Visit note: robotics teaching institute, with a distributor who would take the rest of the run

They want a four-wheel lidar navigation robot for courses and field trials. It maps and finds its way through corridors and yards, and carries whatever instruments a project needs. Together they would take 100 a year.

**Targets**
- Payload 50 kg, its centre up to 150 mm above its seat. It is held by M5 screws in positions that change with every project.
- 1.3 m/s on the level. Wet concrete ramps up to 15 degrees, loaded. 50 mm ground clearance.
- Turns round in a corridor 1 m wide.
- No larger than 800 x 600 x 750 mm (length, width, height). Under 55 kg empty, as two people lift it.
- Three hours' mixed driving per charge, on 24 V. Their chargers give 29.4 V, 3 A through a GX16 plug.
- Students will hit door frames: 1000 N against the front. Lifting by the tail: 450 N.
- A stop button halts it within 1 m from full speed on the level, without relying on software. The computer stays on, so logs survive.
- Light rain and dust.

**Equipment they have chosen**
- 16-line lidar, 102 mm across: four M4 and two 4 mm dowels on a 70 mm circle. The robot's own body must not block its view.
- Depth camera, 90 x 25 x 25 mm, with a 1/4-20 thread underneath.
- 10 inch display, four M4 on a 75 mm square.
- Satellite receiver with two antennas, at least 400 mm apart.

**Money**
Works cost 7,000 euros with sensors, and no more than 5,000 euros of tooling in all.

**Our means**
We assemble, weld, machine and work sheet in house. Regular suppliers do castings, mouldings, forgings, extrusions, rubber, printed plastics, gears, springs, plating, painting and circuit boards.

**Design reasoning**

**What the ramp and the corridor ask**

I budget 40 kg for the robot, but the parts as sized add up nearer 46 kg. I therefore calculate with 96 kg loaded, or 942 N.

A 15 degree ramp pulls back with 942 x sin 15 = 244 N. Rolling adds about 23 N. On wheels of 105 mm radius that is 28 N m in all.

Three layouts compete:
- **Steered front wheels.** Even with 45 degrees of lock and a 294 mm wheelbase, the turning radius is 294 mm to the axle's middle plus 256 mm of half width. That makes a 1.1 m circle, too wide for the corridor.
- **Two driven wheels and castors.** With half the weight on the driven pair, the ramp needs a friction of tan 15 / 0.5 = 0.54, which is doubtful on wet concrete.
- **Four driven wheels, steered by skidding.** The ramp needs 0.27 and the robot turns on its own centre. This wins.

Skidding costs torque, and that sets the wheelbase. With friction 0.8 and a 440 mm track, 294 mm needs 0.8 x 942 x 0.147 / 0.44 / 2 x 0.105 = 13 N m a wheel. A 400 mm wheelbase, which the length limit would allow, needs 18 N m.

**Four gearmotors that just fit between the sides**

Each wheel gets a bought 24 V, 200 W brushless motor with a 25:1 planetary gearbox, brake and encoder:
- Torque: 0.64 x 25 x 0.9 = 14 N m rated, with the peak limited to 20.
- Speed: 3000 / 25 = 120 rpm, or 1.3 m/s.
- Holding: four brakes give 4 x 0.45 x 25 = 45 N m, against the ramp's 26 without rolling drag.

The gearmotors lie across the tub. Each mounting face is 22 mm inside the side, and the unit reaches 152 mm further. A 352 mm tub leaves 4 mm between opposed units. The battery lies between the front and rear pairs, low down.

**Keeping the wheel off the gearbox**

There is no suspension, so one rear wheel may briefly carry its whole end, about 600 N. Skidding then adds 480 N sideways at the floor.

A wheel straight on the 14 mm gearbox shaft, 44 mm out, would put 77 N m on it, or 285 MPa even before the keyway weakens it. Instead, a C45 axle runs in its own housing:
- A fixed 6003 and a floating 6805 stand 38.5 mm apart. The moment at the 6003 is 600 x 0.019 + 480 x 0.105 = 62 N m, or 128 MPa in the solid 17 mm journal.
- The 6003 sees 2.2 kN across and 480 N along the axle. The gearbox shaft slides into a keyed socket and gives torque only.
- At 20 N m the hub's key bears about 90 MPa.

The housing is turned from 6061, with bearing seats, seal seat and gearbox pilot in one chucking so that they line up. Axle and hub are turned and keyed, and the bearing seats are ground to k6. A lip seal runs on a stainless sleeve.

Foam-filled 2.80/2.50-4 tyres can't puncture, but won't lever over a one-piece rim. The rim is therefore two turned and milled 6061 parts that clamp the beads.

**Steel below, aluminium above**

The tub is 1.5 mm S235, laser-cut, folded and welded. Using 3 mm throughout would add about 4 kg in floor and sides alone, out of the 9 kg left below the 55 kg limit. Thickness goes only where load enters: 6 mm plates at the drives, joined by cross members, and 5 mm plates behind the bumpers. Folded shoulders carry the light strips and the deck's edges.

Deck, equipment box and tower are 2 mm 5052, to keep weight off the top. The lid is 4 mm.

Project screws keep moving, so fixed threads would soon be wrong. Two 20 x 20 slotted rails, sawn from stock profile, take M5 nuts anywhere. They stand 135 mm either side of the middle. Their outer edges reach 145 mm, over the box's inward returns, which begin at 143. The load goes down the box walls onto the tub's side flanges and hardly bends the lid.

**A tower that sees over its own antennas**

The lidar needs height, while the antennas need spread. A bare mast would be lighter, but would need separate housings for fans and wiring. A folded tower 193 mm high does both jobs. The lidar's window starts at 610 mm, above the antennas' tops at 551. Side arms hold the antennas 458 mm apart.

Two fans blow in through filtered louvres. The air passes down into the box, over the computer and out under two side covers.

**Bumpers for door frames**

Each bar is 15 x 25 x 1.5 box tube with a bonded rubber nose, on two arms. The worst hit is on its end cap, 103 mm beyond an arm: 1000 x 103 / 493 mm³ = 209 MPa, against 235. If the arms' feet gave no hold against turning, that arm would take 1.5 kN and the bar 233 MPa at the arm's inner edge. Lifting at the middle of the tail bar gives under 40 MPa.

**Processes that need almost no tools**

At 100 a year, a 5,000 euro mould would use the whole tooling allowance on one plastic part. Small covers, louvres and caps are therefore printed in PA12, which also allows hollows and undercuts. Sheet parts keep one thickness and simple folds, with pressed-in nuts and standoffs where thin sheet needs threads. Diffusers are laser-cut acrylic, and the lid's gasket is cut from foam sheet. The lidar's seat and the camera's bracket are machined, because they hold an alignment. Motors, battery, drivers, sensors, fans and seals are bought.

**Power, stopping and leads**

A 25.9 V, 20 Ah pack holds 518 Wh, or 173 W over three hours. Electronics and lifted brakes take about 90 W. Level driving takes roughly 50 W.

The stop button drops a hard-wired latch. The drivers start to ramp down at 1 m/s², and 0.2 s later a timed relay must cut the power to motors and brakes, so that the brakes clamp. The model's relay still waits 1.5 s. That lets the drivers finish their ramp, in 0.87 m and without wear. But if their firmware failed, the robot would run on for more than 2 m. The computer has its own branch.

Battery leads are 6 mm² and driver feeds 4 mm². Three leads pass a slit seal in the deck, with slack to lift it by 90 mm.

**Building it and getting back in**

1. The tub is welded and coated, then the guard and bumpers go on.
2. Each drive is built on the bench and pushed through the side, where the drive plate's 62.4 mm hole centres it. It comes out the same way, once it is unplugged under the deck and wheel and hub are off.
3. Lights and panel devices follow, then the battery strap and electrics plate. The pack rises from below on its own hatch.
4. Wheels, deck, box, and the lid with its tower close the robot. Camera and display come last.

**Check against the brief**

The model that follows still lacks the changes set out under the ramp, the 1000 N, the stop and the rain. It can't be released without them.

- **Size:** met, 702 x 513 x 665 mm, and about 760 long once the tail bumper moves back with the axle.
- **Mass:** met on estimate, 40 kg budgeted and about 46 kg summed. To be weighed.
- **Payload:** 50 kg on the rails, with M5 anywhere along them. The fixing is met by layout. The seat's strength isn't shown: rails, lid and box walls must be worked out with the load's centre 150 mm up, and a load test is due.
- **Speed:** met, 1.3 m/s.
- **Clearance:** met, 60 mm under the bearing housings.
- **Turning:** met, the bumper ends sweep about 810 mm, or 860 with the tail bumper moved back.
- **15 degree ramp, loaded:** missed nose first. I estimate the centre of mass 108 mm ahead of the rear axle and 374 mm high, so it tips backward at atan(108/374) = 16 degrees, and accelerating uses 6 of them. The controller allows 8 degrees nose first. From there to 15 it must keep its nose downhill, so it climbs in reverse at 0.5 m/s. If only the lower pair pulls, each wheel needs 14 N m, all of its rating. The rear axle must move back until the loaded mass lies 374 x tan 23 = 159 mm ahead of it, which covers the 15 degrees, the 6 and 2 to spare; the tail bumper, rear cross member and rear motor driver have to make room. With the wheelbase then about 350 mm, turning asks 0.8 x 942 x 0.175 / 0.44 / 2 x 0.105 = 16 N m a wheel, over the rated 14, and at friction 1 the full peak of 20, so the motors' heat must be worked out again, and the tipping angle and loaded turns on dry concrete need a test.
- **Three hours:** to be tested; ramps and turns use up the margin. If they average more than 173 - 90 - 50 = 33 W, the pack must grow.
- **24 V and charger:** met, the pack's seven cells take 7 x 4.2 = 29.4 V, and the GX16 socket carries 5 A against 3.
- **1000 N and 450 N:** 450 N is met in the tail bar, at under 40 MPa of 235. 1000 N isn't safely met in the front bar, as 233 MPa leaves less than the tube's wall tolerance. Welds and panels to be tested. The tyres reach 7 mm further out than the bumpers, so a frame can still catch one. The bars' ends must reach out at least as far, and a 2 mm wall then keeps them to about 200 MPa.
- **Stop within 1 m:** missed in the model without software's help. If the drivers never ramp down, the 1.5 s relay alone lets the robot run 1.3 x 1.5 = 1.95 m. It must be set to 0.2 s, which gives 1.3 x 0.2 + 1.3² / (2 x 2.2) = 0.64 m with only two brakes gripping. That leaves 0.36 m, or 0.27 s, for them to close, which is to be measured. They clamp at speed, so their wear and the loaded robot's balance, nose down on a ramp too, need a test. The computer stays on: met.
- **Rain and dust:** to be tested. The tub's slits lie below its electrics plate, but level with battery and motors. At the box's four cut corners the lid's gasket meets only a wall's edge; inward returns must be added there. I claim no rating.
- **Lidar view:** met, clear of the robot's body even 15 degrees downward. A load more than about 230 mm above the rails blocks the level view behind, and the lower beams sooner.
- **Sensor mounts and antenna spacing:** met, with four M4 and two 4 mm dowels on 70 mm for the lidar, a 1/4-20 screw for the camera, four M4 on 75 mm for the display, and antennas 458 mm apart against 400.
- **Cost and tooling:** not costed. Folded sheet, printed plastics, stock profile and bought drives serve it, but both sums must be worked out against the 7,000 and 5,000 euros before release.

Other trade-offs: a wheel can lift on uneven ground, and a battery change needs the robot on blocks. Each side cover leaves only 116 x 6.5 mm for air, so box temperature needs a test.

design.py (build123d, millimetres) builds the pieces and their assembly, and ends with product, the parts list, where each made piece names the folder of its shop programs. Its other words: bodies: what moves as one, the first standing still; joins: how the copies of a body hold; joints: a tree, each at 0 in the pose drawn; couples: gears, screws, belts and cables; rolls: how it runs on the floor; cables: drawn only; order: each copy with the way it comes from, and how far; show: about six seconds of the product at work; along: threaded on before the wire is fixed; carries: the load of its use; yearly: how many are made in a year; spec: the ratings, loads, sizes and flows of such a product; drives: what moves each axis; tools: tool points with their payload; unit: two parts of one bought reducer or screw. Part 1 of 3:

FILE: design.py
"""LAUGV-50A skid-steer navigation robot. X forward, Y left, Z up, origin on the floor between the wheels."""
from functools import cache
from math import atan2, cos, degrees, hypot, radians, sin, tan

from build123d import *

LENGTH, WIDTH, HEIGHT = 702, 513, 665
WHEELBASE, WHEEL_R = 294, 105

# Sheet and fasteners
SHEET, SKIN, PLATE, LID_T = 2, 1.5, 5, 4  # stock thicknesses
SEAM = 0.4  # gap where two flanges of one blank meet
CLEAR = {3: 3.4, 4: 4.5, 5: 5.5, 6: 6.6}
FLOATING = {4: 5.5, 5: 7, 6: 8}  # clearance holes that meet a weldment
PITCH = {3: 0.5, 4: 0.7, 5: 0.8, 6: 1}
CLINCH = {3: (4.2, 6.3, 1.5), 4: (5.4, 7.9, 2), 5: (6.4, 8.7, 2)}  # hole, body, height
STANDOFF_D, STANDOFF_L = {3: 4.2, 4: 7.1}, 8
INSERT_D, INSERT_L = 5, 6  # M4 heat-set insert
SUNK_HEAD = 2.24  # ISO 10642 head over thread
GROMMET_D, GROMMET_SMALL_D = 24, 10  # panel holes

# Chassis
HALF_L, HALF_W, FLOOR_Z, TOP_Z = 280, 176, 63, 294
CREASE_Z, NOSE_ANGLE = 215, 20
TAIL_CUT = 30
SIDE_FLANGE, END_FLANGE = 25, 38
INNER_W, INNER_Z = HALF_W - SKIN, FLOOR_Z + SKIN
NOSE_X = HALF_L - (CREASE_Z - INNER_Z) * tan(radians(NOSE_ANGLE))
WING_X, WING_Y, WING_TOP, WING_BOTTOM = 182, 232, 269, 244
DECK_Z = TOP_Z + SHEET
DECK_NOTCH = (138, 125, 12)  # half width at the edge and at the root, depth
WING_NOTCH = (-143, -90, 130, 13)  # start, deepest place, end, depth
STRIP_L, STRIP_H, BEZEL_L, BEZEL_H, BEZEL_T, LED_T = 326, 12.5, 360, 24, 3, 1
STRIP_LEAD_X, STRIP_LEAD_HOLE = 120, 6
DIFFUSER_END_GAP, DIFFUSER_SIDE_GAP = 0.5, 0.2  # glue seam; the diffuser grows longer than its bezel when warm
LAMP_Z, LAMP_L, LAMP_H, LAMP_T, LENS_L, LENS_H = 256, 216, 34, 10, 196, 24
FRAME_L, FRAME_H, FRAME_T, FRAME_RIBS, FRAME_RIB_PITCH = 276, 62, 11, 19, 11
GUARD_HALF, GUARD_PITCH, GUARD_SLOT, GUARD_SHORT, GUARD_LONG = 138, 49, 19, 68, 146
BUMPER_Z, BAR_X, BAR_H, BAR_W, BAR_WALL, BAR_CORNER = 123, 310, 25, 15, 1.5, 2
BAR_KNEE, BAR_SWEEP, BAR_BEND_R, BAR_END, BAR_CAP, BAR_BULB = 159, 22, 70, 76, 3, 29
ARM_Y, ARM_W, ARM_H, ARM_WALL, ARM_CORNER = 120, 50, 20, 2, 3
FOOT_W, FOOT_H, FOOT_DROP, FOOT_HOLES, FOOT_HOLES_DROP = 62, 62, 14, (40, 18), 29  # drops: from the arm's middle
CROSS_X, CROSS_W, CROSS_H, SHELF_Z = 112, 30, 15, 168  # cross-members
SHELF_L, SHELF_W, SHELF_LIP = 476, 280, 14  # electrics plate
MOTOR_WINDOW, BATTERY_WINDOW = (52, 104), (50, 44)  # fingers reach the plugs through them
DEVICE_L, DEVICE_KEY, DEVICE_Z, DEVICE_PITCH = 36, 3, 268, 50  # panel devices
VENT_SLIT, TAIL_SLIT_Z, NOSE_SLIT_DOWN, DRAIN_D, DRAINS = 4, 122, 92, 6, (410, 280)  # all lower than the electrics
BATTERY, BATTERY_X = (160, 240, 85), 24  # as far forward as the gearmotors allow
HATCH, HATCH_PLAY, HATCH_HOLES, LEDGE_IN, LEDGE_LAP = (168, 308), 0.5, (120, 282), 124, 13
TRAY_LIP, STRAP_W, STRAP_FOOT, PAD_T, PAD_GAP = 16, 40, 22, 6, 4

# Wheel drive: stations along the axle count outward from the tub's side
DRIVE_PLATE, DRIVE_PLATE_T = (104, 38, 66), 6  # width, depth under and height over the axle
HOUSING_D, HOUSING_FLANGE_D, HOUSING_FLANGE_T, HOUSING_NOSE_D, HOUSING_END = 62, 90, 7, 42, 39
HOUSING_PCD, HOUSING_BOLT_ANGLE = 78, 30
GEARBOX_FACE, GEARBOX_D, GEARBOX_L, PILOT_D, PILOT_L, GEARBOX_PCD = -22, 60, 54, 40, 3, 52  # 60 frame planetary flange
RATIO, SHAFT_D, SHAFT_L, SHAFT_KEY_L, GEARBOX_TAP = 25, 14, 35, 25, 13
SHAFT_END = GEARBOX_FACE + SHAFT_L
MOTOR_D, MOTOR_L, BRAKE_D, BRAKE_L, ENCODER_D, ENCODER_L = 60, 74, 44, 14, 44, 10
MOTOR_FACE = GEARBOX_FACE - GEARBOX_L
MOTOR_BACK = MOTOR_FACE - MOTOR_L
BRAKE_BACK = MOTOR_BACK - BRAKE_L
AXLE_D, BEARING_D, BEARING_W = 17, 35, 10  # 6003, fixed: 17 k6 and 35 H7
HEAD_D, HEAD_BEARING_D, HEAD_BEARING_W = 25, 37, 7  # 6805, floating: 25 k6 and 37 H7
K6 = {AXLE_D: (0.001, 0.012), HEAD_D: (0.002, 0.015)}  # ISO 286 limits: the turning inner rings sit tight
JOURNAL_D, HEAD_SEAT_D = (d + max(K6[d]) for d in (AXLE_D, HEAD_D))  # drawn at the upper limit; the band lies below it
BEARING_Z, HEAD_BEARING_Z, HEAD_FLOAT = 20, -17, 0.3
HEAD_END, JOURNAL_END = HEAD_BEARING_Z + HEAD_BEARING_W, BEARING_Z + BEARING_W
SLEEVE_D, SEAL_D, SEAL_W = 22, 32, 7  # lip seal 22 x 32 x 7
CLIP_D, CLIP_T, CLIP_GROOVE = 37, 1.5, 1.6  # DIN 472 for a bore of 35
AXLE_START, AXLE_BODY_D, AXLE_SHOULDER, AXLE_END, AXLE_TAP = -18, 27, 3, 61, 16
SOCKET_END, SOCKET_RELIEF, SOCKET_RELIEF_D, SOCKET_DRILL, SOCKET_FLOOR = SHAFT_END + 1, 3, 19, 13, SHAFT_END + 2
KEY_W, KEY_L, KEY_SEAT, KEY_RISE, KEY_Z = 5, 18, 3, 2.3, 50.5  # DIN 6885 key 5 x 5
HUB_START, HUB_FACE, HUB_END, HUB_D, HUB_FLANGE_D, HUB_FLANGE_T = JOURNAL_END + BEARING_W, 47, 62, 28, 80, 6
WASHER_D, WASHER_T = 24, 5  # stays flat under the 7 kN of its M6
SLIP = 0.04

# Wheel: 2.80/2.50-4 tyre on a 4 inch bead seat
TYRE_Z, TYRE_W, BEAD_D, BEAD_W, TREADS = 44, 70, 102, 52, 48
BEAD_STRETCH, BEAD_SQUEEZE = 1, 2  # on the seat and between the flanges; together they grip 55 N m
RIM_D, RIM_LIP, RIM_SPLIT, RIM_WALL = 122, 4, 54, 3
RIM_BACK, RIM_FACE = TYRE_Z - BEAD_W / 2 - RIM_LIP, TYRE_Z + BEAD_W / 2 + RIM_LIP
SPOKES, SPOKE_W, SPOKE_H, SPOKE_R, WINDOW_IN, WINDOW_OUT, WINDOW_R, RIM_NOTCH = 8, 3.5, 8, 45, 25, 48.5, 6, 2
WHEEL_PCD, CAP_PCD = 68, 41
CAP_Z, CAP_END, CAP_D, CAP_TOP_D, CAP_FOOT, CAP_BORE, CAP_DEPTH = 64, WIDTH / 2 - HALF_W, 49, 30, 4, 25, 11
CAP_FLUTE_D, CAP_FLUTE_R, CAP_EDGE_R = 12, 22, 5
CLOCKS = (13, 51.5, 13, 51.5)

# Equipment box, from the deck
BOX_L, BOX_W, BOX_H, BOX_CUT, BOX_RETURN = 484, 322, 72, 17, 18
SLOTS, SLOT_X, SLOT_PITCH, SLOT_Z, SLOT_RUN, SLOT_W = 6, 81, 40, 36, 24, 7.5
COVER_X, COVER_L, COVER_H, COVER_T, COVER_HOLES = -137, 144, 26, 9, (131, 13)
COVER_FACET, COVER_TAB, COVER_TAB_X = 3, (22, 3), 16
COVER_WALL, FILM_T = 2.5, 0.5
GASKET_FREE, GASKET_T, GASKET_W, COLLAR_W, COLLAR_H = 1.5, 1, 17, 3, 8
SOCKET_Y, SOCKET_Z, SOCKET_SIDE, SOCKET_T, SOCKET_D, PLUG_L = 85, 35, 26, 4, 18, 36
CAMERA_X, CAMERA_Z, CAMERA_W, CAMERA_H = 260, 74, 90, 25
PERCH_L, PERCH_W, PERCH_T, PERCH_BACK, PERCH_SPAN, PERCH_LEG, PERCH_H, PERCH_GAP = 26, 50, 6.5, 7, 76, 11, 25, 13
RAIL, RAIL_L, RAIL_X, RAIL_Y, RAIL_CORE, RAIL_TAP = 20, 290, -86, 135, 4.2, 12  # 20 series, slot 6
RAIL_SLOT = [(3.1, 10), (3.1, 8.2), (5.5, 8.2), (5.5, 6.6), (2.8, 3.9)]
LID_Z = DECK_Z + BOX_H + GASKET_T + LID_T

# Tower, from the lid
TOWER_X, TOWER_H, TOWER_FOOT, TOWER_ROOF, TOWER_CUT, TOWER_BEND_R = 149, 193, (84, 129), (74, 110), 20, 4
TOWER_WINDOW, FOOT_WINDOW = (116, 190), (124, 198)  # in the lid and in the tower's foot
VENT, VENT_UP, VENT_T, VENT_BASE, LOUVRES, LOUVRE_PITCH = 80, 53, 10, 2, 8, 9
LOUVRE_SLOT, FILTER = (50, 3.5), (52, 72, 2)  # the slots rise inward at 45 degrees, so that the blades overlap
FAN, FAN_T, FAN_BORE, FAN_HOLES = 70, 15, 66, 61.5
BOOM_ROOT, BOOM_KNEE, BOOM_TIP, BOOM_TOP = (117, 70), (197, 108), (256, 115), 137  # top and bottom up the tower's side; reach and bottom
BOOM_TIP_W, BOOM_TAPER, BOOM_GILLS, BOOM_LEAD_UP = 60, 7, 5, 104
ANTENNA_Y, ANTENNA_D, ANTENNA_BASE_D, ANTENNA_H = 229, 38, 42.5, 41
SMA_D, SMA_PITCH, ANTENNA_STUD = 6.35, 0.706, 9  # SMA bulkhead jack 1/4-36
PEDESTAL_D, PEDESTAL_TOP_D, PEDESTAL_H, PEDESTAL_RIM = 128, 113, 20, 5
PEDESTAL_FLUTES, FLUTE_W, FLUTE_R, FLUTE_Z = 24, 5, 58.5, 7
PEDESTAL_BORE, PEDESTAL_DEPTH, PEDESTAL_PCD, PEDESTAL_NOTCH, PEDESTAL_TAP = 88, 13, 100, 8, 11
LIDAR_LEAD_D, LIDAR_LEAD_Z = 4.5, 3.8  # its height in the notch
LIDAR_D, LIDAR_BASE_H, LIDAR_WINDOW_H, LIDAR_PLUG_Z, LIDAR_PLUG_L = 102, 24, 48, 11, 50
LIDAR_H = HEIGHT - LID_Z - TOWER_H - PEDESTAL_H
LIDAR_PCD, DOWEL_D, DOWEL_L = 70, 4, 10
DISPLAY_W, DISPLAY_H, DISPLAY_T, DISPLAY_TILT, DISPLAY_X, DISPLAY_Z = 254, 155, 12, 7, 115.5, 91.5
SCREEN_W, SCREEN_H, SCREEN_T, DISPLAY_PLUG, DISPLAY_PLUG_L = 243, 134, 0.7, -20, 30
VESA, YOKE_W, YOKE_H, YOKE_EAR, YOKE_EAR_H = 75, 104, 92, 30, 50  # VESA 75

# Bought electronics: depth, width, height and the sockets along the front
CASES = {
    "Motor driver": (56, 130, 30, ()),
    "Brake resistor": (36, 66, 24, (0,)),
    "Converter": (64, 70, 28, (-22, 0, 22)),
    "Radio receiver": (26, 46, 14, (-10, 10)),
    "Computer": (130, 160, 46, (-66, -48, -30, -16, 30, 48, 66)),
    "Router": (56, 90, 24, (-33, -11, 11, 33)),
    "RTK receiver": (56, 76, 24, (-22, 0, 22)),
    "Lidar interface": (56, 76, 24, (-22, 0, 22)),
    "Fuse block": (40, 100, 22, (-40, -24, -8, 8, 24, 40)),
    "Inertial unit": (32, 32, 14, (0,)),
}
CASE_EAR, CASE_SOCKET = 10, 6
DRIVER_SOCKETS = {"supply": -54, "motor": 27, "encoder": 9, "bus": 45, "resistor": 57}  # along its top
PLUGS = {"Motor plug": (22, 11, 26), "Encoder plug": (14, 8, 20), "Supply plug": (8, 16, 20)}
PLUG_TONGUE, PLUG_WALL, POLES = 4, 1.5, 7.2  # the last: pitch of an XT60's poles
HARNESS_LEADS = {"supply": (6, (-3, -4)), "bus": (4.5, (-1, 5)), "radio": (1.5, (6, -2))}  # diameter and place in the deck's seal
BOARD_T, BOARD_CORNER = 1.6, 3
POWER_BOARD, CONTROL_BOARD = (180, 110), (100, 70)
POWER_SOCKETS = {"battery": (-72, -30.5), "switch in": (-66, -12), "switch out": (-46, -12), "rear driver": (48, -30.5), "front driver": (68, -30.5), "converter": (-47, 21),
                 "charge": (-78, 34), "gauge": (-66, 46), "stop": (-50, 47), "reset": (-37, 47), "release": (-22, 43), "link": (20, 47),
                 "brake 1": (78, 14), "brake 2": (44, 42), "brake 3": (78, 32), "brake 4": (60, 42)}
CONTROL_SOCKETS = {"supply": (33, -27), "link": (9, -27), "rear driver": (-32, -27), "front driver": (-15, -27), "computer": (-30, 27),
                   "radio": (-11, 27), "left strip": (8, 27), "right strip": (21, 27), "lamp": (34, 27)}

UP, DOWN = (0, 0, 1), (0, 0, -1)
ON = (Align.CENTER, Align.CENTER, Align.MIN)
UNDER = (Align.CENTER, Align.CENTER, Align.MAX)
KEYED = (Align.CENTER, Align.MIN, Align.MAX)
FLIP, HALF_TURN = Rot(180, 0, 0), Rot(0, 0, 180)
BOTH = [Location(), HALF_TURN]


# ---------------------------------------------------------------- places (z points out of the work)
def facing(point, z, x=None):
    return Plane(point, x_dir=x, z_dir=z).location


def grid(place, across, along):
    """The corners of a rectangle; a side of 0 leaves two."""
    return [place * Pos(x, y) for x in sorted({-across / 2, across / 2}) for y in sorted({-along / 2, along / 2})]


def ring(pcd, count, z=0, start=0):
    return [Rot(0, 0, start + k * 360 / count) * Pos(pcd / 2, 0, z) for k in range(count)]


def within(frames, places):
    return [frame * place for frame in frames for place in places]


def lifted(places, height):
    return within(places, [Pos(0, 0, height)])


def behind(places, depth):
    """The same holes from the far side."""
    return within(places, [Pos(0, 0, -depth) * FLIP])


def holes_of(case):
    depth, width, *_ = CASES[case]
    return grid(Pos(0, 0, SHEET), (depth - 16) * (width > 120), width + CASE_EAR)


FRONT = facing((HALF_L, 0, 0), (1, 0, 0), (0, 1, 0))
REAR = HALF_TURN * FRONT
NOSE = FRONT * Pos(0, CREASE_Z) * Rot(NOSE_ANGLE, 0, 0)
LAMP = FRONT * Pos(0, LAMP_Z)
STRIP = facing((0, -WING_Y, (WING_TOP + WING_BOTTOM) / 2), (0, -1, 0), (1, 0, 0))
WING = facing((0, -HALF_W, TOP_Z), (0, WING_TOP - TOP_Z, WING_Y - HALF_W), (1, 0, 0))
WHEELS = ["front right", "rear right", "front left", "rear left"]
DRIVES = [facing((x * WHEELBASE / 2, y * HALF_W, WHEEL_R), (0, y, 0), (-y, 0, 0)) for y in (-1, 1) for x in (1, -1)]
HUBS = [drive * Rot(0, 0, clock) for drive, clock in zip(DRIVES, CLOCKS)]
HOUSING_SCREWS = [Rot(0, 0, a + b) * Pos(HOUSING_PCD / 2, 0, HOUSING_FLANGE_T) for a in (0, 180) for b in (-HOUSING_BOLT_ANGLE, HOUSING_BOLT_ANGLE)]
GEARBOX_SCREWS = ring(GEARBOX_PCD, 4, HOUSING_FLANGE_T, 0)
WHEEL_SCREWS, CAP_SCREWS = ring(WHEEL_PCD, 4, RIM_SPLIT), ring(CAP_PCD, 4, CAP_Z + CAP_FOOT, 45)

END_SCREWS = [Pos(268, -161, DECK_Z), Pos(254, 0, DECK_Z), Pos(268, 161, DECK_Z)]
WING_SCREWS = grid(WING * Pos(0, -45, SHEET), 2 * WING_X, 0)
BEZEL_SCREWS = grid(Pos(0, 0, BEZEL_T), 346, 9.5)
LAMP_SCREWS, FRAME_SCREWS = grid(Location(), 150, 0), grid(Location(), 246, 36)
GUARD_SCREWS = [*grid(NOSE * Pos(0, -47, STANDOFF_L), 5 * GUARD_PITCH, 26), *grid(NOSE * Pos(0, -132, STANDOFF_L), 3 * GUARD_PITCH, 0)]
NOSE_FOOT_DOWN = (CREASE_Z - BUMPER_Z - PLATE * sin(radians(NOSE_ANGLE))) / cos(radians(NOSE_ANGLE))
NOSE_FEET, TAIL_FEET = grid(NOSE * Pos(0, -NOSE_FOOT_DOWN), 2 * ARM_Y, 0), within(grid(REAR * Pos(0, BUMPER_Z), 2 * ARM_Y, 0), [HALF_TURN])
FOOT_SCREWS = grid(Pos(0, -FOOT_HOLES_DROP), *FOOT_HOLES)  # below the arm at the nose and above it at the tail, where a straight driver passes the bar
STOP, RESET, RELEASE, GAUGE, CHARGE, SWITCH = (REAR * Pos((k - 2.5) * DEVICE_PITCH, DEVICE_Z) for k in range(6))

SHELF_TOP = SHELF_Z + SHEET
SHELF_SCREWS = grid(Pos(0, 0, SHELF_TOP), 2 * CROSS_X, 250)
DRIVERS = [turn * Pos(208, 0, SHELF_TOP) * HALF_TURN for turn in BOTH]
RESISTORS = [turn * Pos(170, -114, SHELF_TOP) * Rot(0, 0, 90) for turn in BOTH]
CONVERTER, RADIO = Pos(52, 85, SHELF_TOP) * Rot(0, 0, -90), Pos(175, 116, SHELF_TOP) * Rot(0, 0, -90)
POWER, CONTROL = Pos(0, -70, SHELF_Z + STANDOFF_L), Pos(-50, 80, SHELF_Z + STANDOFF_L)
ON_SHELF = {"Motor driver": DRIVERS, "Brake resistor": RESISTORS, "Converter": [CONVERTER], "Radio receiver": [RADIO]}
SHELF_CASE_SCREWS = [screw for case, places in ON_SHELF.items() for screw in within(places, holes_of(case))]
POWER_HOLES, CONTROL_HOLES = (grid(Pos(0, 0, BOARD_T), length - 10, width - 10) for length, width in (POWER_BOARD, CONTROL_BOARD))
POWER_HOLES += grid(Pos(0, 0, BOARD_T), 0, POWER_BOARD[1] - 10)
BOARD_SCREWS = [*within([POWER], POWER_HOLES), *within([CONTROL], CONTROL_HOLES)]
DRIVER_TOP = {name: [Pos(0, side * y, CASES["Motor driver"][2] + CASE_SOCKET) for side in (1, -1)] for name, y in DRIVER_SOCKETS.items()}
MOTOR_SOCKET, ENCODER_SOCKET = (facing((0, MOTOR_D / 2 - 1.5, z), (0, 1, 0), (1, 0, 0)) for z in (MOTOR_BACK - 6, BRAKE_BACK - ENCODER_L / 2))
PACK = Pos(BATTERY_X, 0, INNER_Z)
BATTERY_SOCKET = Pos(-58, 14, BATTERY[2] + CASE_SOCKET)
HATCH_SCREWS = behind(grid(PACK, *HATCH_HOLES), SKIN)
STRAP_REACH = BATTERY[1] / 2 + 2 * SKIN
STRAP_SCREWS = grid(PACK * Pos(0, 0, 2 * SKIN), 0, 2 * STRAP_REACH + STRAP_FOOT + 2)

BOX, LID, TOWER = Pos(0, 0, DECK_Z), Pos(0, 0, LID_Z - LID_T), Pos(TOWER_X, 0, LID_Z)
BOX_FRONT = facing((BOX_L / 2, 0, 0), (1, 0, 0), (0, 1, 0))
BOX_SCREWS = grid(Pos(0, 0, SHEET), 416, 250)
HARNESS = Pos(0, 0, DECK_Z)
COVERS = [facing((COVER_X, y * BOX_W / 2, SLOT_Z), (0, y, 0), (-y, 0, 0)) for y in (-1, 1)]
COVER_SCREWS = grid(Pos(0, 0, COVER_T), *COVER_HOLES)
SOCKETS = grid(BOX_FRONT * Pos(0, SOCKET_Z), 2 * SOCKET_Y, 0)
SOCKET_SCREWS = grid(Pos(0, 0, SOCKET_T), 20, 20)
PERCH = Pos(BOX_L / 2 + PERCH_GAP, 0, CAMERA_Z - CAMERA_H / 2)
PERCH_SCREWS = grid(facing((PERCH_BACK, 0, 8 - PERCH_H), (1, 0, 0), (0, 1, 0)), PERCH_SPAN - PERCH_LEG, 0)
CAMERA = BOX_FRONT * Pos(0, CAMERA_Z, CAMERA_X - BOX_L / 2)
CAMERA_SCREW = Pos(CAMERA_X - PERCH.position.X + CAMERA_H / 2, 0, -PERCH_T) * FLIP
IN_BOX = {"Computer": Pos(-150, 0, STANDOFF_L), "Router": Pos(0, 112, STANDOFF_L) * Rot(0, 0, -90), "RTK receiver": Pos(130, 112, STANDOFF_L) * Rot(0, 0, -90),
          "Fuse block": Pos(5, -112, STANDOFF_L) * Rot(0, 0, 90), "Lidar interface": Pos(130, -112, STANDOFF_L) * Rot(0, 0, 90)}
BOX_CASE_SCREWS = [place * hole for case, place in IN_BOX.items() for hole in holes_of(case)]
LID_SCREWS = [*grid(Pos(0, 0, LID_T), 416, BOX_W - 21), *grid(Pos(0, 0, LID_T), 170, BOX_W - 21)]
RAILS = grid(Pos(RAIL_X, 0, LID_T + RAIL / 2), 0, 2 * RAIL_Y)
RAIL_ENDS = [facing((x * RAIL_L / 2, 0, 0), (x, 0, 0), (0, 1, 0)) for x in (1, -1)]
RAIL_NUTS = [Pos(x, 0, -RAIL_SLOT[1][1]) for x in (-115, 0, 115)]
RAIL_SCREWS = behind(within(RAILS, RAIL_NUTS), LID_T + RAIL / 2 - RAIL_SLOT[1][1])

TOWER_SCREWS = grid(Location(), 96, 220)
TOWER_SIDE = facing((0, -TOWER_FOOT[1], SHEET), (0, 2 * SHEET - TOWER_H, TOWER_FOOT[1] - TOWER_ROOF[1]), (1, 0, 0))
TOWER_FRONT = facing((TOWER_FOOT[0], 0, SHEET), (TOWER_H - 2 * SHEET, 0, TOWER_FOOT[0] - TOWER_ROOF[0]), (0, 1, 0))
TOWER_SIDES = within([TOWER], BOTH)
VENT_PLACE = TOWER_SIDE * Pos(0, VENT_UP)
VENT_SCREWS = grid(Pos(0, 0, VENT_BASE), FAN_HOLES, FAN_HOLES)
BOOM_GROMMET = TOWER_SIDE * Pos(0, BOOM_LEAD_UP, -SHEET) * FLIP
ANTENNA = Pos(0, -ANTENNA_Y, BOOM_TOP)
ROOF = Pos(0, 0, TOWER_H)
ROOF_GROMMET = ROOF * Pos(-26, 0)
IMU = ROOF * Pos(12, 0, -SHEET) * FLIP
PEDESTAL_SCREWS, LIDAR_SCREWS = ring(PEDESTAL_PCD, 4, 0, 37.5), ring(LIDAR_PCD, 4, PEDESTAL_DEPTH, 45)
DOWELS = ring(LIDAR_PCD, 2, PEDESTAL_H, 90)
LIDAR = TOWER * ROOF * Pos(0, 0, PEDESTAL_H)
LIDAR_PLUG = LIDAR * facing((-LIDAR_D / 2, 0, LIDAR_PLUG_Z), (-1, 0, 0))
DISPLAY = facing((DISPLAY_X, 0, DISPLAY_Z), (cos(radians(DISPLAY_TILT)), 0, sin(radians(DISPLAY_TILT))), (0, 1, 0))
DISPLAY_SOCKET = TOWER * DISPLAY * facing((-DISPLAY_W / 2, DISPLAY_PLUG, DISPLAY_T / 2 - 1), (-1, 0, 0), (0, 1, 0))
MOUNT = TOWER_FRONT * Pos(0, 86)
MOUNT_SCREWS, VESA_SCREWS = grid(MOUNT * Pos(0, 0, SHEET), 64, 30), grid(DISPLAY * FLIP * Pos(0, 0, SHEET), VESA, VESA)
EAR_SCREWS = [DISPLAY * facing((x * YOKE_W / 2, y, -19), (x, 0, 0)) for x in (-1, 1) for y in (-13, 13)]


# ---------------------------------------------------------------- features
def pierce(places, d, depth, start=0):
    """Holes along -z of each place, from start to start + depth under it."""
    with Locations(*lifted(places, -start)):
        Cylinder(d / 2, depth, align=UNDER, mode=Mode.SUBTRACT)


def sink(places, d, depth):
    with Locations(*places):
        CounterSinkHole(CLEAR[d] / 2, SUNK_HEAD * d / 2, depth, 90)


def turned(outline, mode=Mode.ADD):
    """Revolves an outline of (radius, z) about Z. A third number is the radius of an arc that ends there, positive if it runs clockwise."""
    with BuildSketch(Plane.XZ) as section:
        with BuildLine():
            for start, end in zip(outline[-1:] + outline, outline):
                RadiusArc(start[:2], end[:2], end[2]) if end[2:] else Line(start[:2], end)
        make_face()
    revolve(section.sketch, Axis.Z, mode=mode)


def plug_tongue(plug, tight=0):
    """One corner is cut off as a key."""
    x, y = (size / 2 - PLUG_WALL + tight / 2 for size in PLUGS[plug][:2])
    with BuildSketch() as tongue:
        Polygon((-x, -y), (x, -y), (x, y - 2), (x - 2, y), (-x, y), align=None)
    return tongue.sketch


def add_socket(places, plug, height=CASE_SOCKET):
    with Locations(*places):
        Box(PLUGS[plug][0], PLUGS[plug][1] + 1, height, align=UNDER)
    for place in places:
        extrude(place * plug_tongue(plug), -PLUG_TONGUE - 0.5, mode=Mode.SUBTRACT)


def cut_corners(half_x, half_y, cut, z):
    """A rectangle with its corners cut off, anticlockwise from the front right."""
    half = [(half_x, cut - half_y), (half_x, half_y - cut), (half_x - cut, half_y), (cut - half_x, half_y)]
    return [(s * x, s * y, z) for s in (1, -1) for x, y in half]


def wide(section, half):
    """Facets along Y through a section of (x, z)."""
    return [[(a[0], -half, a[1]), (a[0], half, a[1]), (b[0], half, b[1]), (b[0], -half, b[1])] for a, b in zip(section, section[1:])]


def long(section, half):
    """Facets along X through a section of (y, z)."""
    return [[(y, x, z) for x, y, z in facet] for facet in wide(section, half)]


def fold(facets, outward, t, radius=None, beside=(), against=(), relief=0):
    """Sheet metal of thickness t behind flat facets. Each facet is bent from the first one before it that shares an edge;
    other shared edges are seams, also those with the facets of a piece beside it. Edges on a plane in against butt on it.
    relief: how far each bend stops short of its corners."""
    radius = radius or t
    loops = [[Vector(p) for p in facet] for facet in (*facets, *beside)]
    sides = lambda loop: list(zip(loop, loop[1:] + loop[:1]))
    normal = lambda loop: sum((a.cross(b) for a, b in sides(loop)), Vector()).normalized()
    if normal(loops[0]).dot(Vector(outward)) < 0:
        loops[0].reverse()
    for j, loop in enumerate(loops):
        if any(side in sides(loop) for earlier in loops[:j] for side in sides(earlier)):
            loop.reverse()
    normals = [normal(loop) for loop in loops]
    inward = [[n.cross(b - a).normalized() for a, b in sides(loop)] for loop, n in zip(loops, normals)]
    setback, bends = [[0.0] * len(loop) for loop in loops], {}
    for i, loop in enumerate(loops):
        for k, (a, b) in enumerate(sides(loop)):
            for plane in against:
                if plane.contains(a) and plane.contains(b):
                    setback[i][k] = t * max(normals[i].dot(plane.z_dir), 0) / inward[i][k].dot(plane.z_dir)
            for j in range(i + 1, len(loops)):
                if (b, a) in sides(loops[j]):
                    m = sides(loops[j]).index((b, a))
                    angle = atan2(normals[i].cross(normals[j]).dot((b - a).normalized()), normals[i].dot(normals[j]))
                    if j < len(facets) and j not in bends:
                        bends[j] = (i, k, m, angle)
                        setback[i][k] = setback[j][m] = (radius + t * (angle > 0)) * tan(abs(angle) / 2)
                    else:
                        setback[i][k] = setback[j][m] = t * tan(angle / 2) + SEAM / 2 * (j < len(facets))
    flats, solids = [], []
    for loop, n, ways, backs in list(zip(loops, normals, inward, setback))[:len(facets)]:
        corners = zip(loop, ways[-1:] + ways, ways, backs[-1:] + backs, backs)
        flats.append([p + (u * (r - s * u.dot(v)) + v * (s - r * u.dot(v))) / (1 - u.dot(v) ** 2) for p, u, v, r, s in corners])
        solids.append(Solid.extrude(Face(Wire.make_polygon(flats[-1])), -n * t))
    for j, (i, k, m, angle) in bends.items():
        (a, b), (c, d), n = sides(flats[i])[k], sides(flats[j])[m], normals[i]
        way = (b - a).normalized()
        a, b = a + way * (max((d - a).dot(way), 0) + relief), b + way * (min((c - b).dot(way), 0) - relief)
        axis = Axis(a - n * (radius + t), way) if angle > 0 else Axis(a + n * radius, -way)
        solids.append(Solid.revolve(Face(Wire.make_polygon([a, b, b - n * t, a - n * t])), degrees(abs(angle)), axis))
    add(solids[0].fuse(*solids[1:], tol=1e-5) if bends else solids[0])


# ---------------------------------------------------------------- chassis
def make_tub():
    """Floor and both sides in one blank."""
    tail_x, flange_x = TAIL_CUT - HALF_L, HALF_L - END_FLANGE - 1
    side = [(tail_x, FLOOR_Z), (NOSE_X, FLOOR_Z), (HALF_L, CREASE_Z), (HALF_L, TOP_Z), (-HALF_L, TOP_Z), (-HALF_L, INNER_Z + TAIL_CUT)]
    with BuildPart() as tub:
        fold([*wide(side[:2], HALF_W), *[[(x, y * HALF_W, z) for x, z in side] for y in (-1, 1)],
              *[long([(y * HALF_W, TOP_Z), (y * (HALF_W - SIDE_FLANGE), TOP_Z)], HALF_L)[0] for y in (-1, 1)]], DOWN, SKIN)
        with Locations(*grid(Pos(0, 0, TOP_Z), 2 * flange_x + HALF_L, 0)):
            Box(HALF_L, WIDTH, 2 * SKIN, align=UNDER, mode=Mode.SUBTRACT)
        with BuildSketch(Plane.XZ):  # windows into the shoulders
            with Locations((0, STRIP.position.Z)), GridLocations(STRIP_LEAD_X, 0, 3, 1):
                RectangleRounded(100, 40, 10)
        extrude(amount=HALF_W, both=True, mode=Mode.SUBTRACT)
        with BuildSketch(Plane(PACK)):  # battery hatch
            RectangleRounded(*HATCH, 2)
        extrude(amount=-SKIN, mode=Mode.SUBTRACT)
        pierce(grid(Pos(0, 0, INNER_Z), *DRAINS), DRAIN_D, SKIN)
        pierce(DRIVES, HOUSING_D + 1, SKIN)
        pierce(within(DRIVES, HOUSING_SCREWS), FLOATING[6], SKIN, HOUSING_FLANGE_T)
    return tub.part


def end_wall(lower):
    """An end panel facing +X between the tub's sides: top flange, upright face, and a slope through the two lower points."""
    flange, upright, slope = wide([(HALF_L - END_FLANGE, TOP_Z), (HALF_L, TOP_Z), *lower], INNER_W)
    (crease_x, crease_z), (toe_x, toe_z) = lower
    rise = 3 * SHEET
    heel_x = toe_x + (crease_x - toe_x) * rise / (crease_z - toe_z)
    slope[2:] = [(heel_x, INNER_W, toe_z + rise), (toe_x, INNER_W - rise, toe_z), (toe_x, rise - INNER_W, toe_z), (heel_x, -INNER_W, toe_z + rise)]
    fold([upright, flange, slope], (1, 0, 0), SKIN, against=[Plane.XY.offset(toe_z)])
    pierce(END_SCREWS, CLINCH[5][0], SKIN, SHEET)


def make_nose_panel():
    with BuildPart() as panel:
        end_wall([(HALF_L, CREASE_Z), (NOSE_X, INNER_Z)])
        pierce(within([LAMP], LAMP_SCREWS + FRAME_SCREWS), CLEAR[4], SKIN)
        pierce([LAMP], GROMMET_SMALL_D, SKIN)
        pierce(GUARD_SCREWS, STANDOFF_D[4], SKIN, STANDOFF_L)
        pierce(within(NOSE_FEET, FOOT_SCREWS), FLOATING[5], SKIN)
        with BuildSketch(Plane(NOSE)):  # air slits behind the guard's slots
            with Locations((0, -NOSE_SLIT_DOWN)), GridLocations(GUARD_PITCH, 0, 3, 1):
                SlotOverall(70, VENT_SLIT, rotation=90)
        extrude(amount=-SKIN, mode=Mode.SUBTRACT)
    return panel.part


def make_tail_panel():
    """Built facing +X like the nose panel"""
    with BuildPart() as panel:
        end_wall([(HALF_L, INNER_Z + TAIL_CUT), (HALF_L - TAIL_CUT, INNER_Z)])
        pierce(within([HALF_TURN], [STOP, RESET, RELEASE, GAUGE, SWITCH]), 22.5, SKIN)  # 22 mm panel devices, keyed to EN 60947-5-1
        with Locations(*within([HALF_TURN], [STOP, RELEASE, SWITCH])):
            Box(DEVICE_KEY + 0.2, 12.85, SKIN, align=KEYED, mode=Mode.SUBTRACT)
        pierce([HALF_TURN * CHARGE], 16.5, SKIN)  # GX16 socket
        pierce(within([HALF_TURN], within(TAIL_FEET, FOOT_SCREWS)), FLOATING[5], SKIN)
        with BuildSketch(Plane(FRONT)):
            with Locations((0, TAIL_SLIT_Z)), GridLocations(14, 0, 11, 1):
                SlotOverall(40, VENT_SLIT, rotation=90)
        extrude(amount=-SKIN, mode=Mode.SUBTRACT)
    return panel.part


def make_shoulder():
    """The right one: light face, sloping top and underside, and the two cut corners."""
    face = {(x, z): (x * WING_X, -WING_Y, height) for x in (-1, 1) for z, height in ((1, WING_TOP), (-1, WING_BOTTOM))}
    root = {(x, z): (x * HALF_L, -HALF_W, height) for x in (-1, 1) for z, height in ((1, TOP_Z), (-1, CREASE_Z))}
    edges = [((-1, 1), (1, 1)), ((1, -1), (-1, -1)), ((1, 1), (1, -1)), ((-1, -1), (-1, 1))]
    with BuildPart() as shoulder:
        fold([[face[k] for k in ((-1, 1), (1, 1), (1, -1), (-1, -1))], *[[face[a], face[b], root[b], root[a]] for a, b in edges]],
             (0, -1, 0), SKIN, against=[Plane.XZ.offset(HALF_W)])
        pierce(WING_SCREWS, CLINCH[5][0], SKIN, SHEET)
        pierce(within([STRIP], BEZEL_SCREWS), CLINCH[3][0], SKIN, BEZEL_T)
        pierce([STRIP * Pos(STRIP_LEAD_X, 0)], STRIP_LEAD_HOLE, SKIN)
    return shoulder.part


def make_drive_plate():
    """Doubler inside the tub's side; it leads the wheel's moment into the floor and a cross member"""
    width, under, over = DRIVE_PLATE
    with BuildPart() as plate:
        with BuildSketch():
            with Locations((0, (over - under) / 2)):
                RectangleRounded(width, under + over, 6)
            Circle(HOUSING_D / 2 + 0.2, mode=Mode.SUBTRACT)
        extrude(amount=-DRIVE_PLATE_T)
        pierce(HOUSING_SCREWS, 6, DRIVE_PLATE_T, HOUSING_FLANGE_T)
    return plate.part


def make_cross_member():
    """Channel between two drive plates"""
    with BuildPart() as channel:
        leg, web, other = wide([(-CROSS_W / 2, -CROSS_H), (-CROSS_W / 2, 0), (CROSS_W / 2, 0), (CROSS_W / 2, -CROSS_H)], INNER_W - DRIVE_PLATE_T)
        fold([web, leg, other], UP, SKIN)
        pierce([Pos(0, screw.position.Y) for screw in SHELF_SCREWS[:2]], CLINCH[4][0], SKIN)
    return channel.part


def make_nose_guard():
    """Slotted skid plate that stands off the sloping nose."""
    knee = STANDOFF_L / tan(radians(NOSE_ANGLE))
    point = lambda y, down, out=STANDOFF_L: (NOSE * Pos(y, -down, out)).position
    inner = 2 * GUARD_PITCH - GUARD_SLOT / 2
    half = [(GUARD_HALF, knee), (GUARD_HALF, GUARD_SHORT), (inner, GUARD_SHORT), (inner, GUARD_LONG - 12), (inner - 12, GUARD_LONG)]
    slope = [point(y, down) for y, down in half] + [point(-y, down) for y, down in half[::-1]]
    top_z = CREASE_Z - SKIN / tan(radians(NOSE_ANGLE)) - SEAM
    with BuildPart() as guard:
        fold([slope, [slope[0], slope[-1], (HALF_L, -GUARD_HALF, top_z), (HALF_L, GUARD_HALF, top_z)]], Plane(NOSE).z_dir, SKIN)
        with BuildSketch(Plane(NOSE * Pos(0, 0, STANDOFF_L))):
            with Locations((0, -knee + 1)):
                with GridLocations(GUARD_PITCH, 0, 3, 1):
                    Rectangle(GUARD_SLOT, GUARD_LONG - knee - 10, align=(Align.CENTER, Align.MAX))
                with GridLocations(4 * GUARD_PITCH, 0, 2, 1):
                    Rectangle(GUARD_SLOT, GUARD_SHORT, align=(Align.CENTER, Align.MAX))
        extrude(amount=-2 * SKIN, mode=Mode.SUBTRACT)
        with BuildSketch(Plane(FRONT)):
            with Locations((0, top_z - 5)), GridLocations(GUARD_PITCH, 0, 5, 1):
                Rectangle(GUARD_SLOT, knee, align=(Align.CENTER, Align.MAX))
        extrude(amount=-STANDOFF_L, mode=Mode.SUBTRACT)
        pierce(GUARD_SCREWS, CLEAR[4], SKIN)
    return guard.part


def make_deck():
    edge, root, depth = DECK_NOTCH
    start, deepest, end, inset = WING_NOTCH
    half_l = HALF_L - 1
    nose = [(half_l, -HALF_W), (half_l, -edge), (half_l - depth, -root), (half_l - depth, root), (half_l, edge), (half_l, HALF_W)]
    wing = [(half_l, HALF_W), (WING_X, WING_Y), (end, WING_Y), (deepest, WING_Y - inset), (start, WING_Y), (-WING_X, WING_Y), (-half_l, HALF_W)]
    height = lambda y: TOP_Z + (WING_TOP - TOP_Z) * (y - HALF_W) / (WING_Y - HALF_W)
    with BuildPart() as deck:
        fold([[(s * x, s * y, TOP_Z) for s in (1, -1) for x, y in nose], *[[(x, s * y, height(y)) for x, y in wing] for s in (1, -1)]], DOWN, SHEET)
        pierce(within(BOTH, END_SCREWS + WING_SCREWS), FLOATING[5], SHEET)
        pierce(within([BOX], BOX_SCREWS), CLINCH[5][0], SHEET, SHEET)
        pierce([HARNESS], GROMMET_D, SHEET)
    return deck.part


def make_strip_bezel():
    with BuildPart() as bezel:
        with BuildSketch():
            RectangleRounded(BEZEL_L, BEZEL_H, 1.5)
            Rectangle(STRIP_L, STRIP_H, mode=Mode.SUBTRACT)
        extrude(amount=BEZEL_T)
        chamfer(bezel.edges().group_by(Axis.Z)[-1], 0.3)  # edges broken with the brush
        pierce(BEZEL_SCREWS, CLEAR[3], BEZEL_T)
    return bezel.part


def make_strip_diffuser():
    with BuildPart() as diffuser:
        Box(STRIP_L - 2 * DIFFUSER_END_GAP, STRIP_H - 2 * DIFFUSER_SIDE_GAP, BEZEL_T - LED_T, align=ON)
    return diffuser.part


def make_led_strip():
    with BuildPart() as strip:
        Box(STRIP_L - 6, 10, LED_T, align=ON)
    return strip.part


def make_lamp_frame():
    with BuildPart() as frame:
        with BuildSketch():
            RectangleRounded(FRAME_L, FRAME_H, 7)
        extrude(amount=FRAME_T)
        chamfer(frame.edges().group_by(Axis.Z)[-1], 3)
        Box(LAMP_L + 1.4, LAMP_H + 1, FRAME_T, align=ON, mode=Mode.SUBTRACT)
        with Locations((0, 0, FRAME_T)), GridLocations(FRAME_RIB_PITCH, FRAME_H - 9, FRAME_RIBS, 2):
            Box(4, 10, 1.5, align=UNDER, mode=Mode.SUBTRACT)
        pierce(behind(FRAME_SCREWS, 0), INSERT_D, INSERT_L + 2)
    return frame.part


def make_lamp():
    with BuildPart() as lamp:
        Box(LAMP_L, LAMP_H, LAMP_T, align=ON)
        with Locations((0, 0, LAMP_T)):
            Box(LENS_L + 10, LENS_H + 4, 1.5, align=UNDER, mode=Mode.SUBTRACT)
            Box(LENS_L, LENS_H, 3, align=UNDER, mode=Mode.SUBTRACT)
        pierce(behind(LAMP_SCREWS, 0), 4, 6)
        Cylinder(4, 6, align=UNDER)
    return lamp.part


def make_lamp_lens():
    with BuildPart() as lens:
        Box(LENS_L, LENS_H, 2, align=ON)
        with Locations((0, 0, 2)), GridLocations(0, LENS_H / 4, 1, 3):
            Box(LENS_L - 4, 1.2, 0.5, align=UNDER, mode=Mode.SUBTRACT)
    return lens.part


# ---------------------------------------------------------------- bumpers
BAR_MID = BAR_X + BAR_W / 2
BAR_TIPS = [facing((BAR_MID - BAR_END * sin(radians(BAR_SWEEP)), s * (BAR_KNEE + BAR_END * cos(radians(BAR_SWEEP))), 0),
                   (-sin(radians(BAR_SWEEP)), s * cos(radians(BAR_SWEEP)), 0), (cos(radians(BAR_SWEEP)), s * sin(radians(BAR_SWEEP)), 0)) for s in (-1, 1)]
BUMPERS = within(BOTH, [Pos(0, 0, BUMPER_Z)])
RUBBER_W = LENGTH / 2 - BAR_X - BAR_W
NOSE_ARM_L = BAR_X - (NOSE_FEET[0] * Pos(0, 0, PLATE)).position.X
TAIL_ARM_L = BAR_X - HALF_L - PLATE
ARMS = grid(Pos(BAR_X, 0, BUMPER_Z), 0, 2 * ARM_Y)


def bar_line():
    with BuildLine() as line:
        FilletPolyline(BAR_TIPS[0].position, (BAR_MID, -BAR_KNEE), (BAR_MID, BAR_KNEE), BAR_TIPS[1].position, radius=BAR_BEND_R)
    return line.wire()


def round_nose(back):
    """The bumper's D section from back to its tip, about the bar's middle."""
    tip = BAR_W / 2 + RUBBER_W
    with BuildSketch() as section:
        with BuildLine():
            Polyline((tip - BAR_H / 2, BAR_H / 2), (back, BAR_H / 2), (back, -BAR_H / 2), (tip - BAR_H / 2, -BAR_H / 2))
            ThreePointArc((tip - BAR_H / 2, -BAR_H / 2), (tip, 0), (tip - BAR_H / 2, BAR_H / 2))
        make_face()
    return section.sketch


def make_bumper_bar():
    with BuildPart() as bar:
        with BuildSketch(Plane(BAR_TIPS[0])):
            RectangleRounded(BAR_W, BAR_H, BAR_CORNER)
            RectangleRounded(BAR_W - 2 * BAR_WALL, BAR_H - 2 * BAR_WALL, BAR_CORNER - BAR_WALL, mode=Mode.SUBTRACT)
        sweep(path=bar_line())
    return bar.part


def make_bumper_rubber():
    with BuildPart() as rubber:
        with BuildSketch(Plane(BAR_TIPS[0])):
            add(round_nose(BAR_W / 2))
            with Locations((BAR_W / 2 + RUBBER_W - BAR_H / 2, 0)):
                Circle(BAR_H / 2 - 3.5, mode=Mode.SUBTRACT)
        sweep(path=bar_line())
    return rubber.part


def make_bumper_cap():
    with BuildPart() as cap:
        extrude(round_nose(-BAR_W / 2), BAR_CAP, dir=UP)
        chamfer(cap.edges().group_by(Axis.Z)[-1], 0.8)
        with Locations((BAR_W / 2 + RUBBER_W - BAR_H / 2, 0)):
            Cylinder(BAR_BULB / 2, 2 * BAR_CAP, align=ON)
        fillet(cap.edges().group_by(Axis.Z)[-1], BAR_CAP - 0.5)
        with BuildSketch():
            RectangleRounded(BAR_W - 2 * BAR_WALL - 0.6, BAR_H - 2 * BAR_WALL - 0.6, 1)
        extrude(amount=-12)
        chamfer(cap.edges().group_by(Axis.Z)[0], 0.6)
    return cap.part


def bumper_arm(length, mitre):
    with BuildPart() as arm:
        with BuildSketch(Plane.YZ):
            RectangleRounded(ARM_W, ARM_H, ARM_CORNER)
            RectangleRounded(ARM_W - 2 * ARM_WALL, ARM_H - 2 * ARM_WALL, ARM_CORNER - ARM_WALL, mode=Mode.SUBTRACT)
        extrude(amount=-length - ARM_H)
        split(bisect_by=Plane((-length, 0, 0), z_dir=(cos(radians(mitre)), 0, -sin(radians(mitre)))))
    return arm.part


def make_nose_arm():
    return bumper_arm(NOSE_ARM_L, NOSE_ANGLE)


def make_tail_arm():
    return bumper_arm(TAIL_ARM_L, 0)


def make_bumper_foot():
    with BuildPart() as foot:
        with BuildSketch():
            with Locations((0, -FOOT_DROP)):
                RectangleRounded(FOOT_W, FOOT_H, 5)
            Circle(3, mode=Mode.SUBTRACT)  # vents the arm while it is welded
        extrude(amount=PLATE)
        pierce(lifted(FOOT_SCREWS, PLATE), FLOATING[5], PLATE)
    return foot.part


def make_bumper_doubler():
    """Tapped plate behind a foot; it leads knocks and lifting into the tub's side, toward +X, and at the nose into the floor as well"""
    side, top = INNER_W - ARM_Y, FOOT_H / 2 - FOOT_DROP
    floor = NOSE_FOOT_DOWN - (CREASE_Z - INNER_Z + SKIN * sin(radians(NOSE_ANGLE))) / cos(radians(NOSE_ANGLE))
    with BuildPart() as doubler:
        with BuildSketch() as outline:
            Polygon((-FOOT_W / 2, top), (-FOOT_W / 2, floor), (side, floor), (side, top), align=None)
            chamfer(outline.vertices().group_by(Axis.X)[-1].sort_by(Axis.Y)[0], 3 * SHEET)
            fillet(outline.vertices().group_by(Axis.X)[0].sort_by(Axis.Y)[-1], 5)
        extrude(amount=PLATE / 2, both=True)
        pierce(lifted(FOOT_SCREWS, PLATE / 2), 5, PLATE)
    return doubler.part


# ---------------------------------------------------------------- wheel drive
HOUSING_OUTSIDE = [(HOUSING_D / 2 - 1, GEARBOX_FACE), (HOUSING_D / 2, GEARBOX_FACE + 1), (HOUSING_D / 2, 0), (HOUSING_FLANGE_D / 2 - 0.5, 0), (HOUSING_FLANGE_D / 2, 0.5),
                   (HOUSING_FLANGE_D / 2, HOUSING_FLANGE_T - 0.5), (HOUSING_FLANGE_D / 2 - 0.5, HOUSING_FLANGE_T), (HOUSING_NOSE_D / 2, HOUSING_FLANGE_T),
                   (HOUSING_NOSE_D / 2, HOUSING_END - 1), (HOUSING_NOSE_D / 2 - 1, HOUSING_END)]
HOUSING_BORE = [(PILOT_D / 2 + 0.5, GEARBOX_FACE), (PILOT_D / 2, GEARBOX_FACE + 0.5), (PILOT_D / 2, GEARBOX_FACE + PILOT_L + 0.5), (HEAD_BEARING_D / 2, HEAD_BEARING_Z - 0.5),
                (HEAD_BEARING_D / 2, HEAD_END + HEAD_FLOAT), (BEARING_D / 2 + 0.3, HEAD_END + HEAD_FLOAT), (BEARING_D / 2, HEAD_END + HEAD_FLOAT + 1), (BEARING_D / 2, JOURNAL_END),
                (SEAL_D / 2, JOURNAL_END), (SEAL_D / 2, HOUSING_END - 0.5), (SEAL_D / 2 + 0.5, HOUSING_END)]


def make_bearing_housing():
    with BuildPart() as housing:
        turned(HOUSING_OUTSIDE + HOUSING_BORE[::-1])
        pierce([Pos(0, 0, BEARING_Z)], CLIP_D, CLIP_GROOVE)
        pierce(HOUSING_SCREWS, CLEAR[6], HOUSING_FLANGE_T)
        pierce(GEARBOX_SCREWS, CLEAR[5], HOUSING_FLANGE_T - GEARBOX_FACE)
    return housing.part


AXLE_OUTSIDE = [(HEAD_D / 2 - 0.5, AXLE_START), (HEAD_SEAT_D / 2, AXLE_START + 0.5), (HEAD_SEAT_D / 2, HEAD_END), (AXLE_BODY_D / 2, HEAD_END),
                (AXLE_BODY_D / 2, BEARING_Z - AXLE_SHOULDER), (SLEEVE_D / 2, BEARING_Z - AXLE_SHOULDER), (SLEEVE_D / 2, BEARING_Z), (JOURNAL_D / 2, BEARING_Z), (JOURNAL_D / 2, JOURNAL_END),
                ((AXLE_D - SLIP) / 2, JOURNAL_END + 1), ((AXLE_D - SLIP) / 2, AXLE_END - 1), (AXLE_D / 2 - 1, AXLE_END)]
AXLE_DRILLED = AXLE_TAP + 3


def keyway(bore, start, end):
    with Locations((0, 0, start)):
        Box(bore / 2 + KEY_RISE, KEY_W, end - start, align=(Align.MIN, Align.CENTER, Align.MIN), mode=Mode.SUBTRACT)


def blind_tap(places, d, tapped, drilled):
    pierce(places, d, tapped)
    pierce(places, d - PITCH[d], drilled)


def make_axle():
    with BuildPart() as axle:
        turned([*AXLE_OUTSIDE, (0, AXLE_END), (0, SOCKET_FLOOR), (SOCKET_DRILL / 2, SOCKET_FLOOR), (SOCKET_DRILL / 2, SOCKET_END),
                (SHAFT_D / 2, SOCKET_END), (SHAFT_D / 2, AXLE_START + 0.5), (SHAFT_D / 2 + 0.5, AXLE_START)])
        pierce([Pos(0, 0, SOCKET_END)], SOCKET_RELIEF_D, SOCKET_RELIEF)  # chip room for the broach
        keyway(SHAFT_D, AXLE_START, SOCKET_END - SOCKET_RELIEF)
        with BuildSketch(Plane.YZ.offset(AXLE_D / 2 - KEY_SEAT)):
            with Locations((0, KEY_Z)):
                SlotOverall(KEY_L, KEY_W, rotation=90)
        extrude(amount=KEY_W, mode=Mode.SUBTRACT)
        blind_tap([Pos(0, 0, AXLE_END)], 6, AXLE_TAP, AXLE_DRILLED)
    return axle.part


def bush_outline(outer, inner, length, edge):
    a, b = inner / 2, outer / 2
    return [(b - edge, 0), (b, edge), (b, length - edge), (b - edge, length), (a + edge, length), (a, length - edge), (a, edge), (a + edge, 0)]


def bush(outer, inner, length, edge=0.3):
    with BuildPart() as part:
        turned(bush_outline(outer, inner, length, edge))
    return part.part


SLEEVE = (SLEEVE_D, AXLE_D + 0.1, BEARING_W, 0.4)


def make_sleeve():
    return bush(*SLEEVE)


def make_head_bearing_inner():
    return bush(28.8, HEAD_D, HEAD_BEARING_W)


def make_head_bearing_outer():
    return bush(HEAD_BEARING_D, 29.1, HEAD_BEARING_W)


def make_bearing_inner():
    return bush(22.8, AXLE_D, BEARING_W)


def make_bearing_outer():
    return bush(BEARING_D, 23.1, BEARING_W)

def make_circlip():
    with BuildPart() as clip:
        with BuildSketch():
            Circle(CLIP_D / 2)
            Circle(CLIP_D / 2 - 3, mode=Mode.SUBTRACT)
            Rectangle(CLIP_D, 7, align=(Align.MIN, Align.CENTER), mode=Mode.SUBTRACT)
        extrude(amount=-CLIP_T)
    return clip.part


def make_lip_seal():
    outer, lip = SEAL_D / 2, SLEEVE_D / 2
    with BuildPart() as seal:
        turned([(outer, 0), (outer, SEAL_W), (lip + 0.8, SEAL_W), (lip + 0.8, 3), (lip, 2), (lip, 1.4), (lip + 0.8, 0.5), (lip + 2, 0.5), (lip + 2, SEAL_W - 1.5),
                (outer - 1.5, SEAL_W - 1.5), (outer - 1.5, 0)])
    return seal.part


def make_key():
    with BuildPart() as key:
        with BuildSketch(Plane.YZ):
            SlotOverall(KEY_L, KEY_W, rotation=90)
        extrude(amount=KEY_W)
    return key.part


HUB_BACK = HUB_FACE - HUB_FLANGE_T
HUB_OUTSIDE = [(HUB_D / 2, HUB_START), (HUB_D / 2, HUB_BACK), (HUB_FLANGE_D / 2 - 0.5, HUB_BACK), (HUB_FLANGE_D / 2, HUB_BACK + 0.5), (HUB_FLANGE_D / 2, HUB_FACE - 0.5),
               (HUB_FLANGE_D / 2 - 0.5, HUB_FACE), ((HUB_D - 2 * SLIP) / 2, HUB_FACE), ((HUB_D - 2 * SLIP) / 2, HUB_END - 1), (HUB_D / 2 - 1, HUB_END)]
HUB_BORE = [(AXLE_D / 2 + 0.5, HUB_START), (AXLE_D / 2, HUB_START + 0.5), (AXLE_D / 2, HUB_END - 0.5), (AXLE_D / 2 + 0.5, HUB_END)]


def make_hub():
    with BuildPart() as hub:
        turned(HUB_OUTSIDE + HUB_BORE[::-1])
        keyway(AXLE_D, HUB_START, HUB_END)
        pierce(WHEEL_SCREWS, 6, HUB_FLANGE_T, RIM_SPLIT - HUB_FACE)
    return hub.part


def make_end_washer():
    with BuildPart() as washer:
        Cylinder(WASHER_D / 2, WASHER_T, align=ON)
        Hole(CLEAR[6] / 2)
    return washer.part


def make_gearbox():
    """Case and ring gear of the two-stage planetary."""
    r, shaft = GEARBOX_D / 2, SHAFT_D / 2 + 0.05
    with BuildPart() as case:
        turned([(r, MOTOR_FACE), (r, GEARBOX_FACE), (PILOT_D / 2 - 0.02, GEARBOX_FACE), (PILOT_D / 2 - 0.02, GEARBOX_FACE + PILOT_L), (shaft, GEARBOX_FACE + PILOT_L),
                (shaft, GEARBOX_FACE - 16), (r - 6, GEARBOX_FACE - 16), (r - 6, MOTOR_FACE + 6), (8, MOTOR_FACE + 6), (8, MOTOR_FACE)])
        pierce(GEARBOX_SCREWS, 5, GEARBOX_TAP, HOUSING_FLANGE_T - GEARBOX_FACE)
    return case.part


def make_gearbox_output():
    """Planet carriers and the keyed output shaft."""
    r, shaft = GEARBOX_D / 2 - 6.5, (SHAFT_D - SLIP) / 2
    with BuildPart() as output:
        turned([(0, SHAFT_END), (shaft - 0.5, SHAFT_END), (shaft, SHAFT_END - 0.5), (shaft, GEARBOX_FACE - 16.1), (r, GEARBOX_FACE - 16.1), (r, MOTOR_FACE + 6.1),
                (4.5, MOTOR_FACE + 6.1), (4.5, MOTOR_FACE + 21), (0, MOTOR_FACE + 21)])
        with BuildSketch(Plane.YZ.offset(SHAFT_D / 2 - KEY_SEAT)):
            with Locations((0, SHAFT_END - 2.5 - SHAFT_KEY_L / 2)):
                SlotOverall(SHAFT_KEY_L, KEY_W - 0.02, rotation=90)
        extrude(amount=KEY_W)
    return output.part


def make_motor_stator():
    r = MOTOR_D / 2
    with BuildPart() as stator:
        turned([(r, MOTOR_FACE), (r, MOTOR_BACK + 1), (r - 1, MOTOR_BACK), (4.05, MOTOR_BACK), (4.05, MOTOR_BACK + 9), (15.5, MOTOR_BACK + 9),
                (15.5, MOTOR_FACE - 9), (4.05, MOTOR_FACE - 9), (4.05, MOTOR_FACE)])
        add_socket([MOTOR_SOCKET], "Motor plug")
    return stator.part


def make_motor_rotor():
    """Magnet rotor with the sun gear in front and the encoder's disc behind."""
    with BuildPart() as rotor:
        turned([(0, MOTOR_FACE + 20), (4, MOTOR_FACE + 20), (4, MOTOR_FACE - 9.1), (15, MOTOR_FACE - 9.1), (15, MOTOR_BACK + 9.1), (4, MOTOR_BACK + 9.1),
                (4, BRAKE_BACK - 4), (16, BRAKE_BACK - 4), (16, BRAKE_BACK - 5), (0, BRAKE_BACK - 5)])
    return rotor.part


def make_brake():
    """Spring-applied, with a lead of its own."""
    return bush(BRAKE_D, 8.4, BRAKE_L, 0.5)


def make_encoder():
    r, end = ENCODER_D / 2, BRAKE_BACK - ENCODER_L
    with BuildPart() as encoder:
        turned([(r, BRAKE_BACK), (r, end + 1), (r - 1, end), (0, end), (0, end + 3), (r - 3, end + 3), (r - 3, BRAKE_BACK)])
        add_socket([ENCODER_SOCKET], "Encoder plug", 8)
    return encoder.part
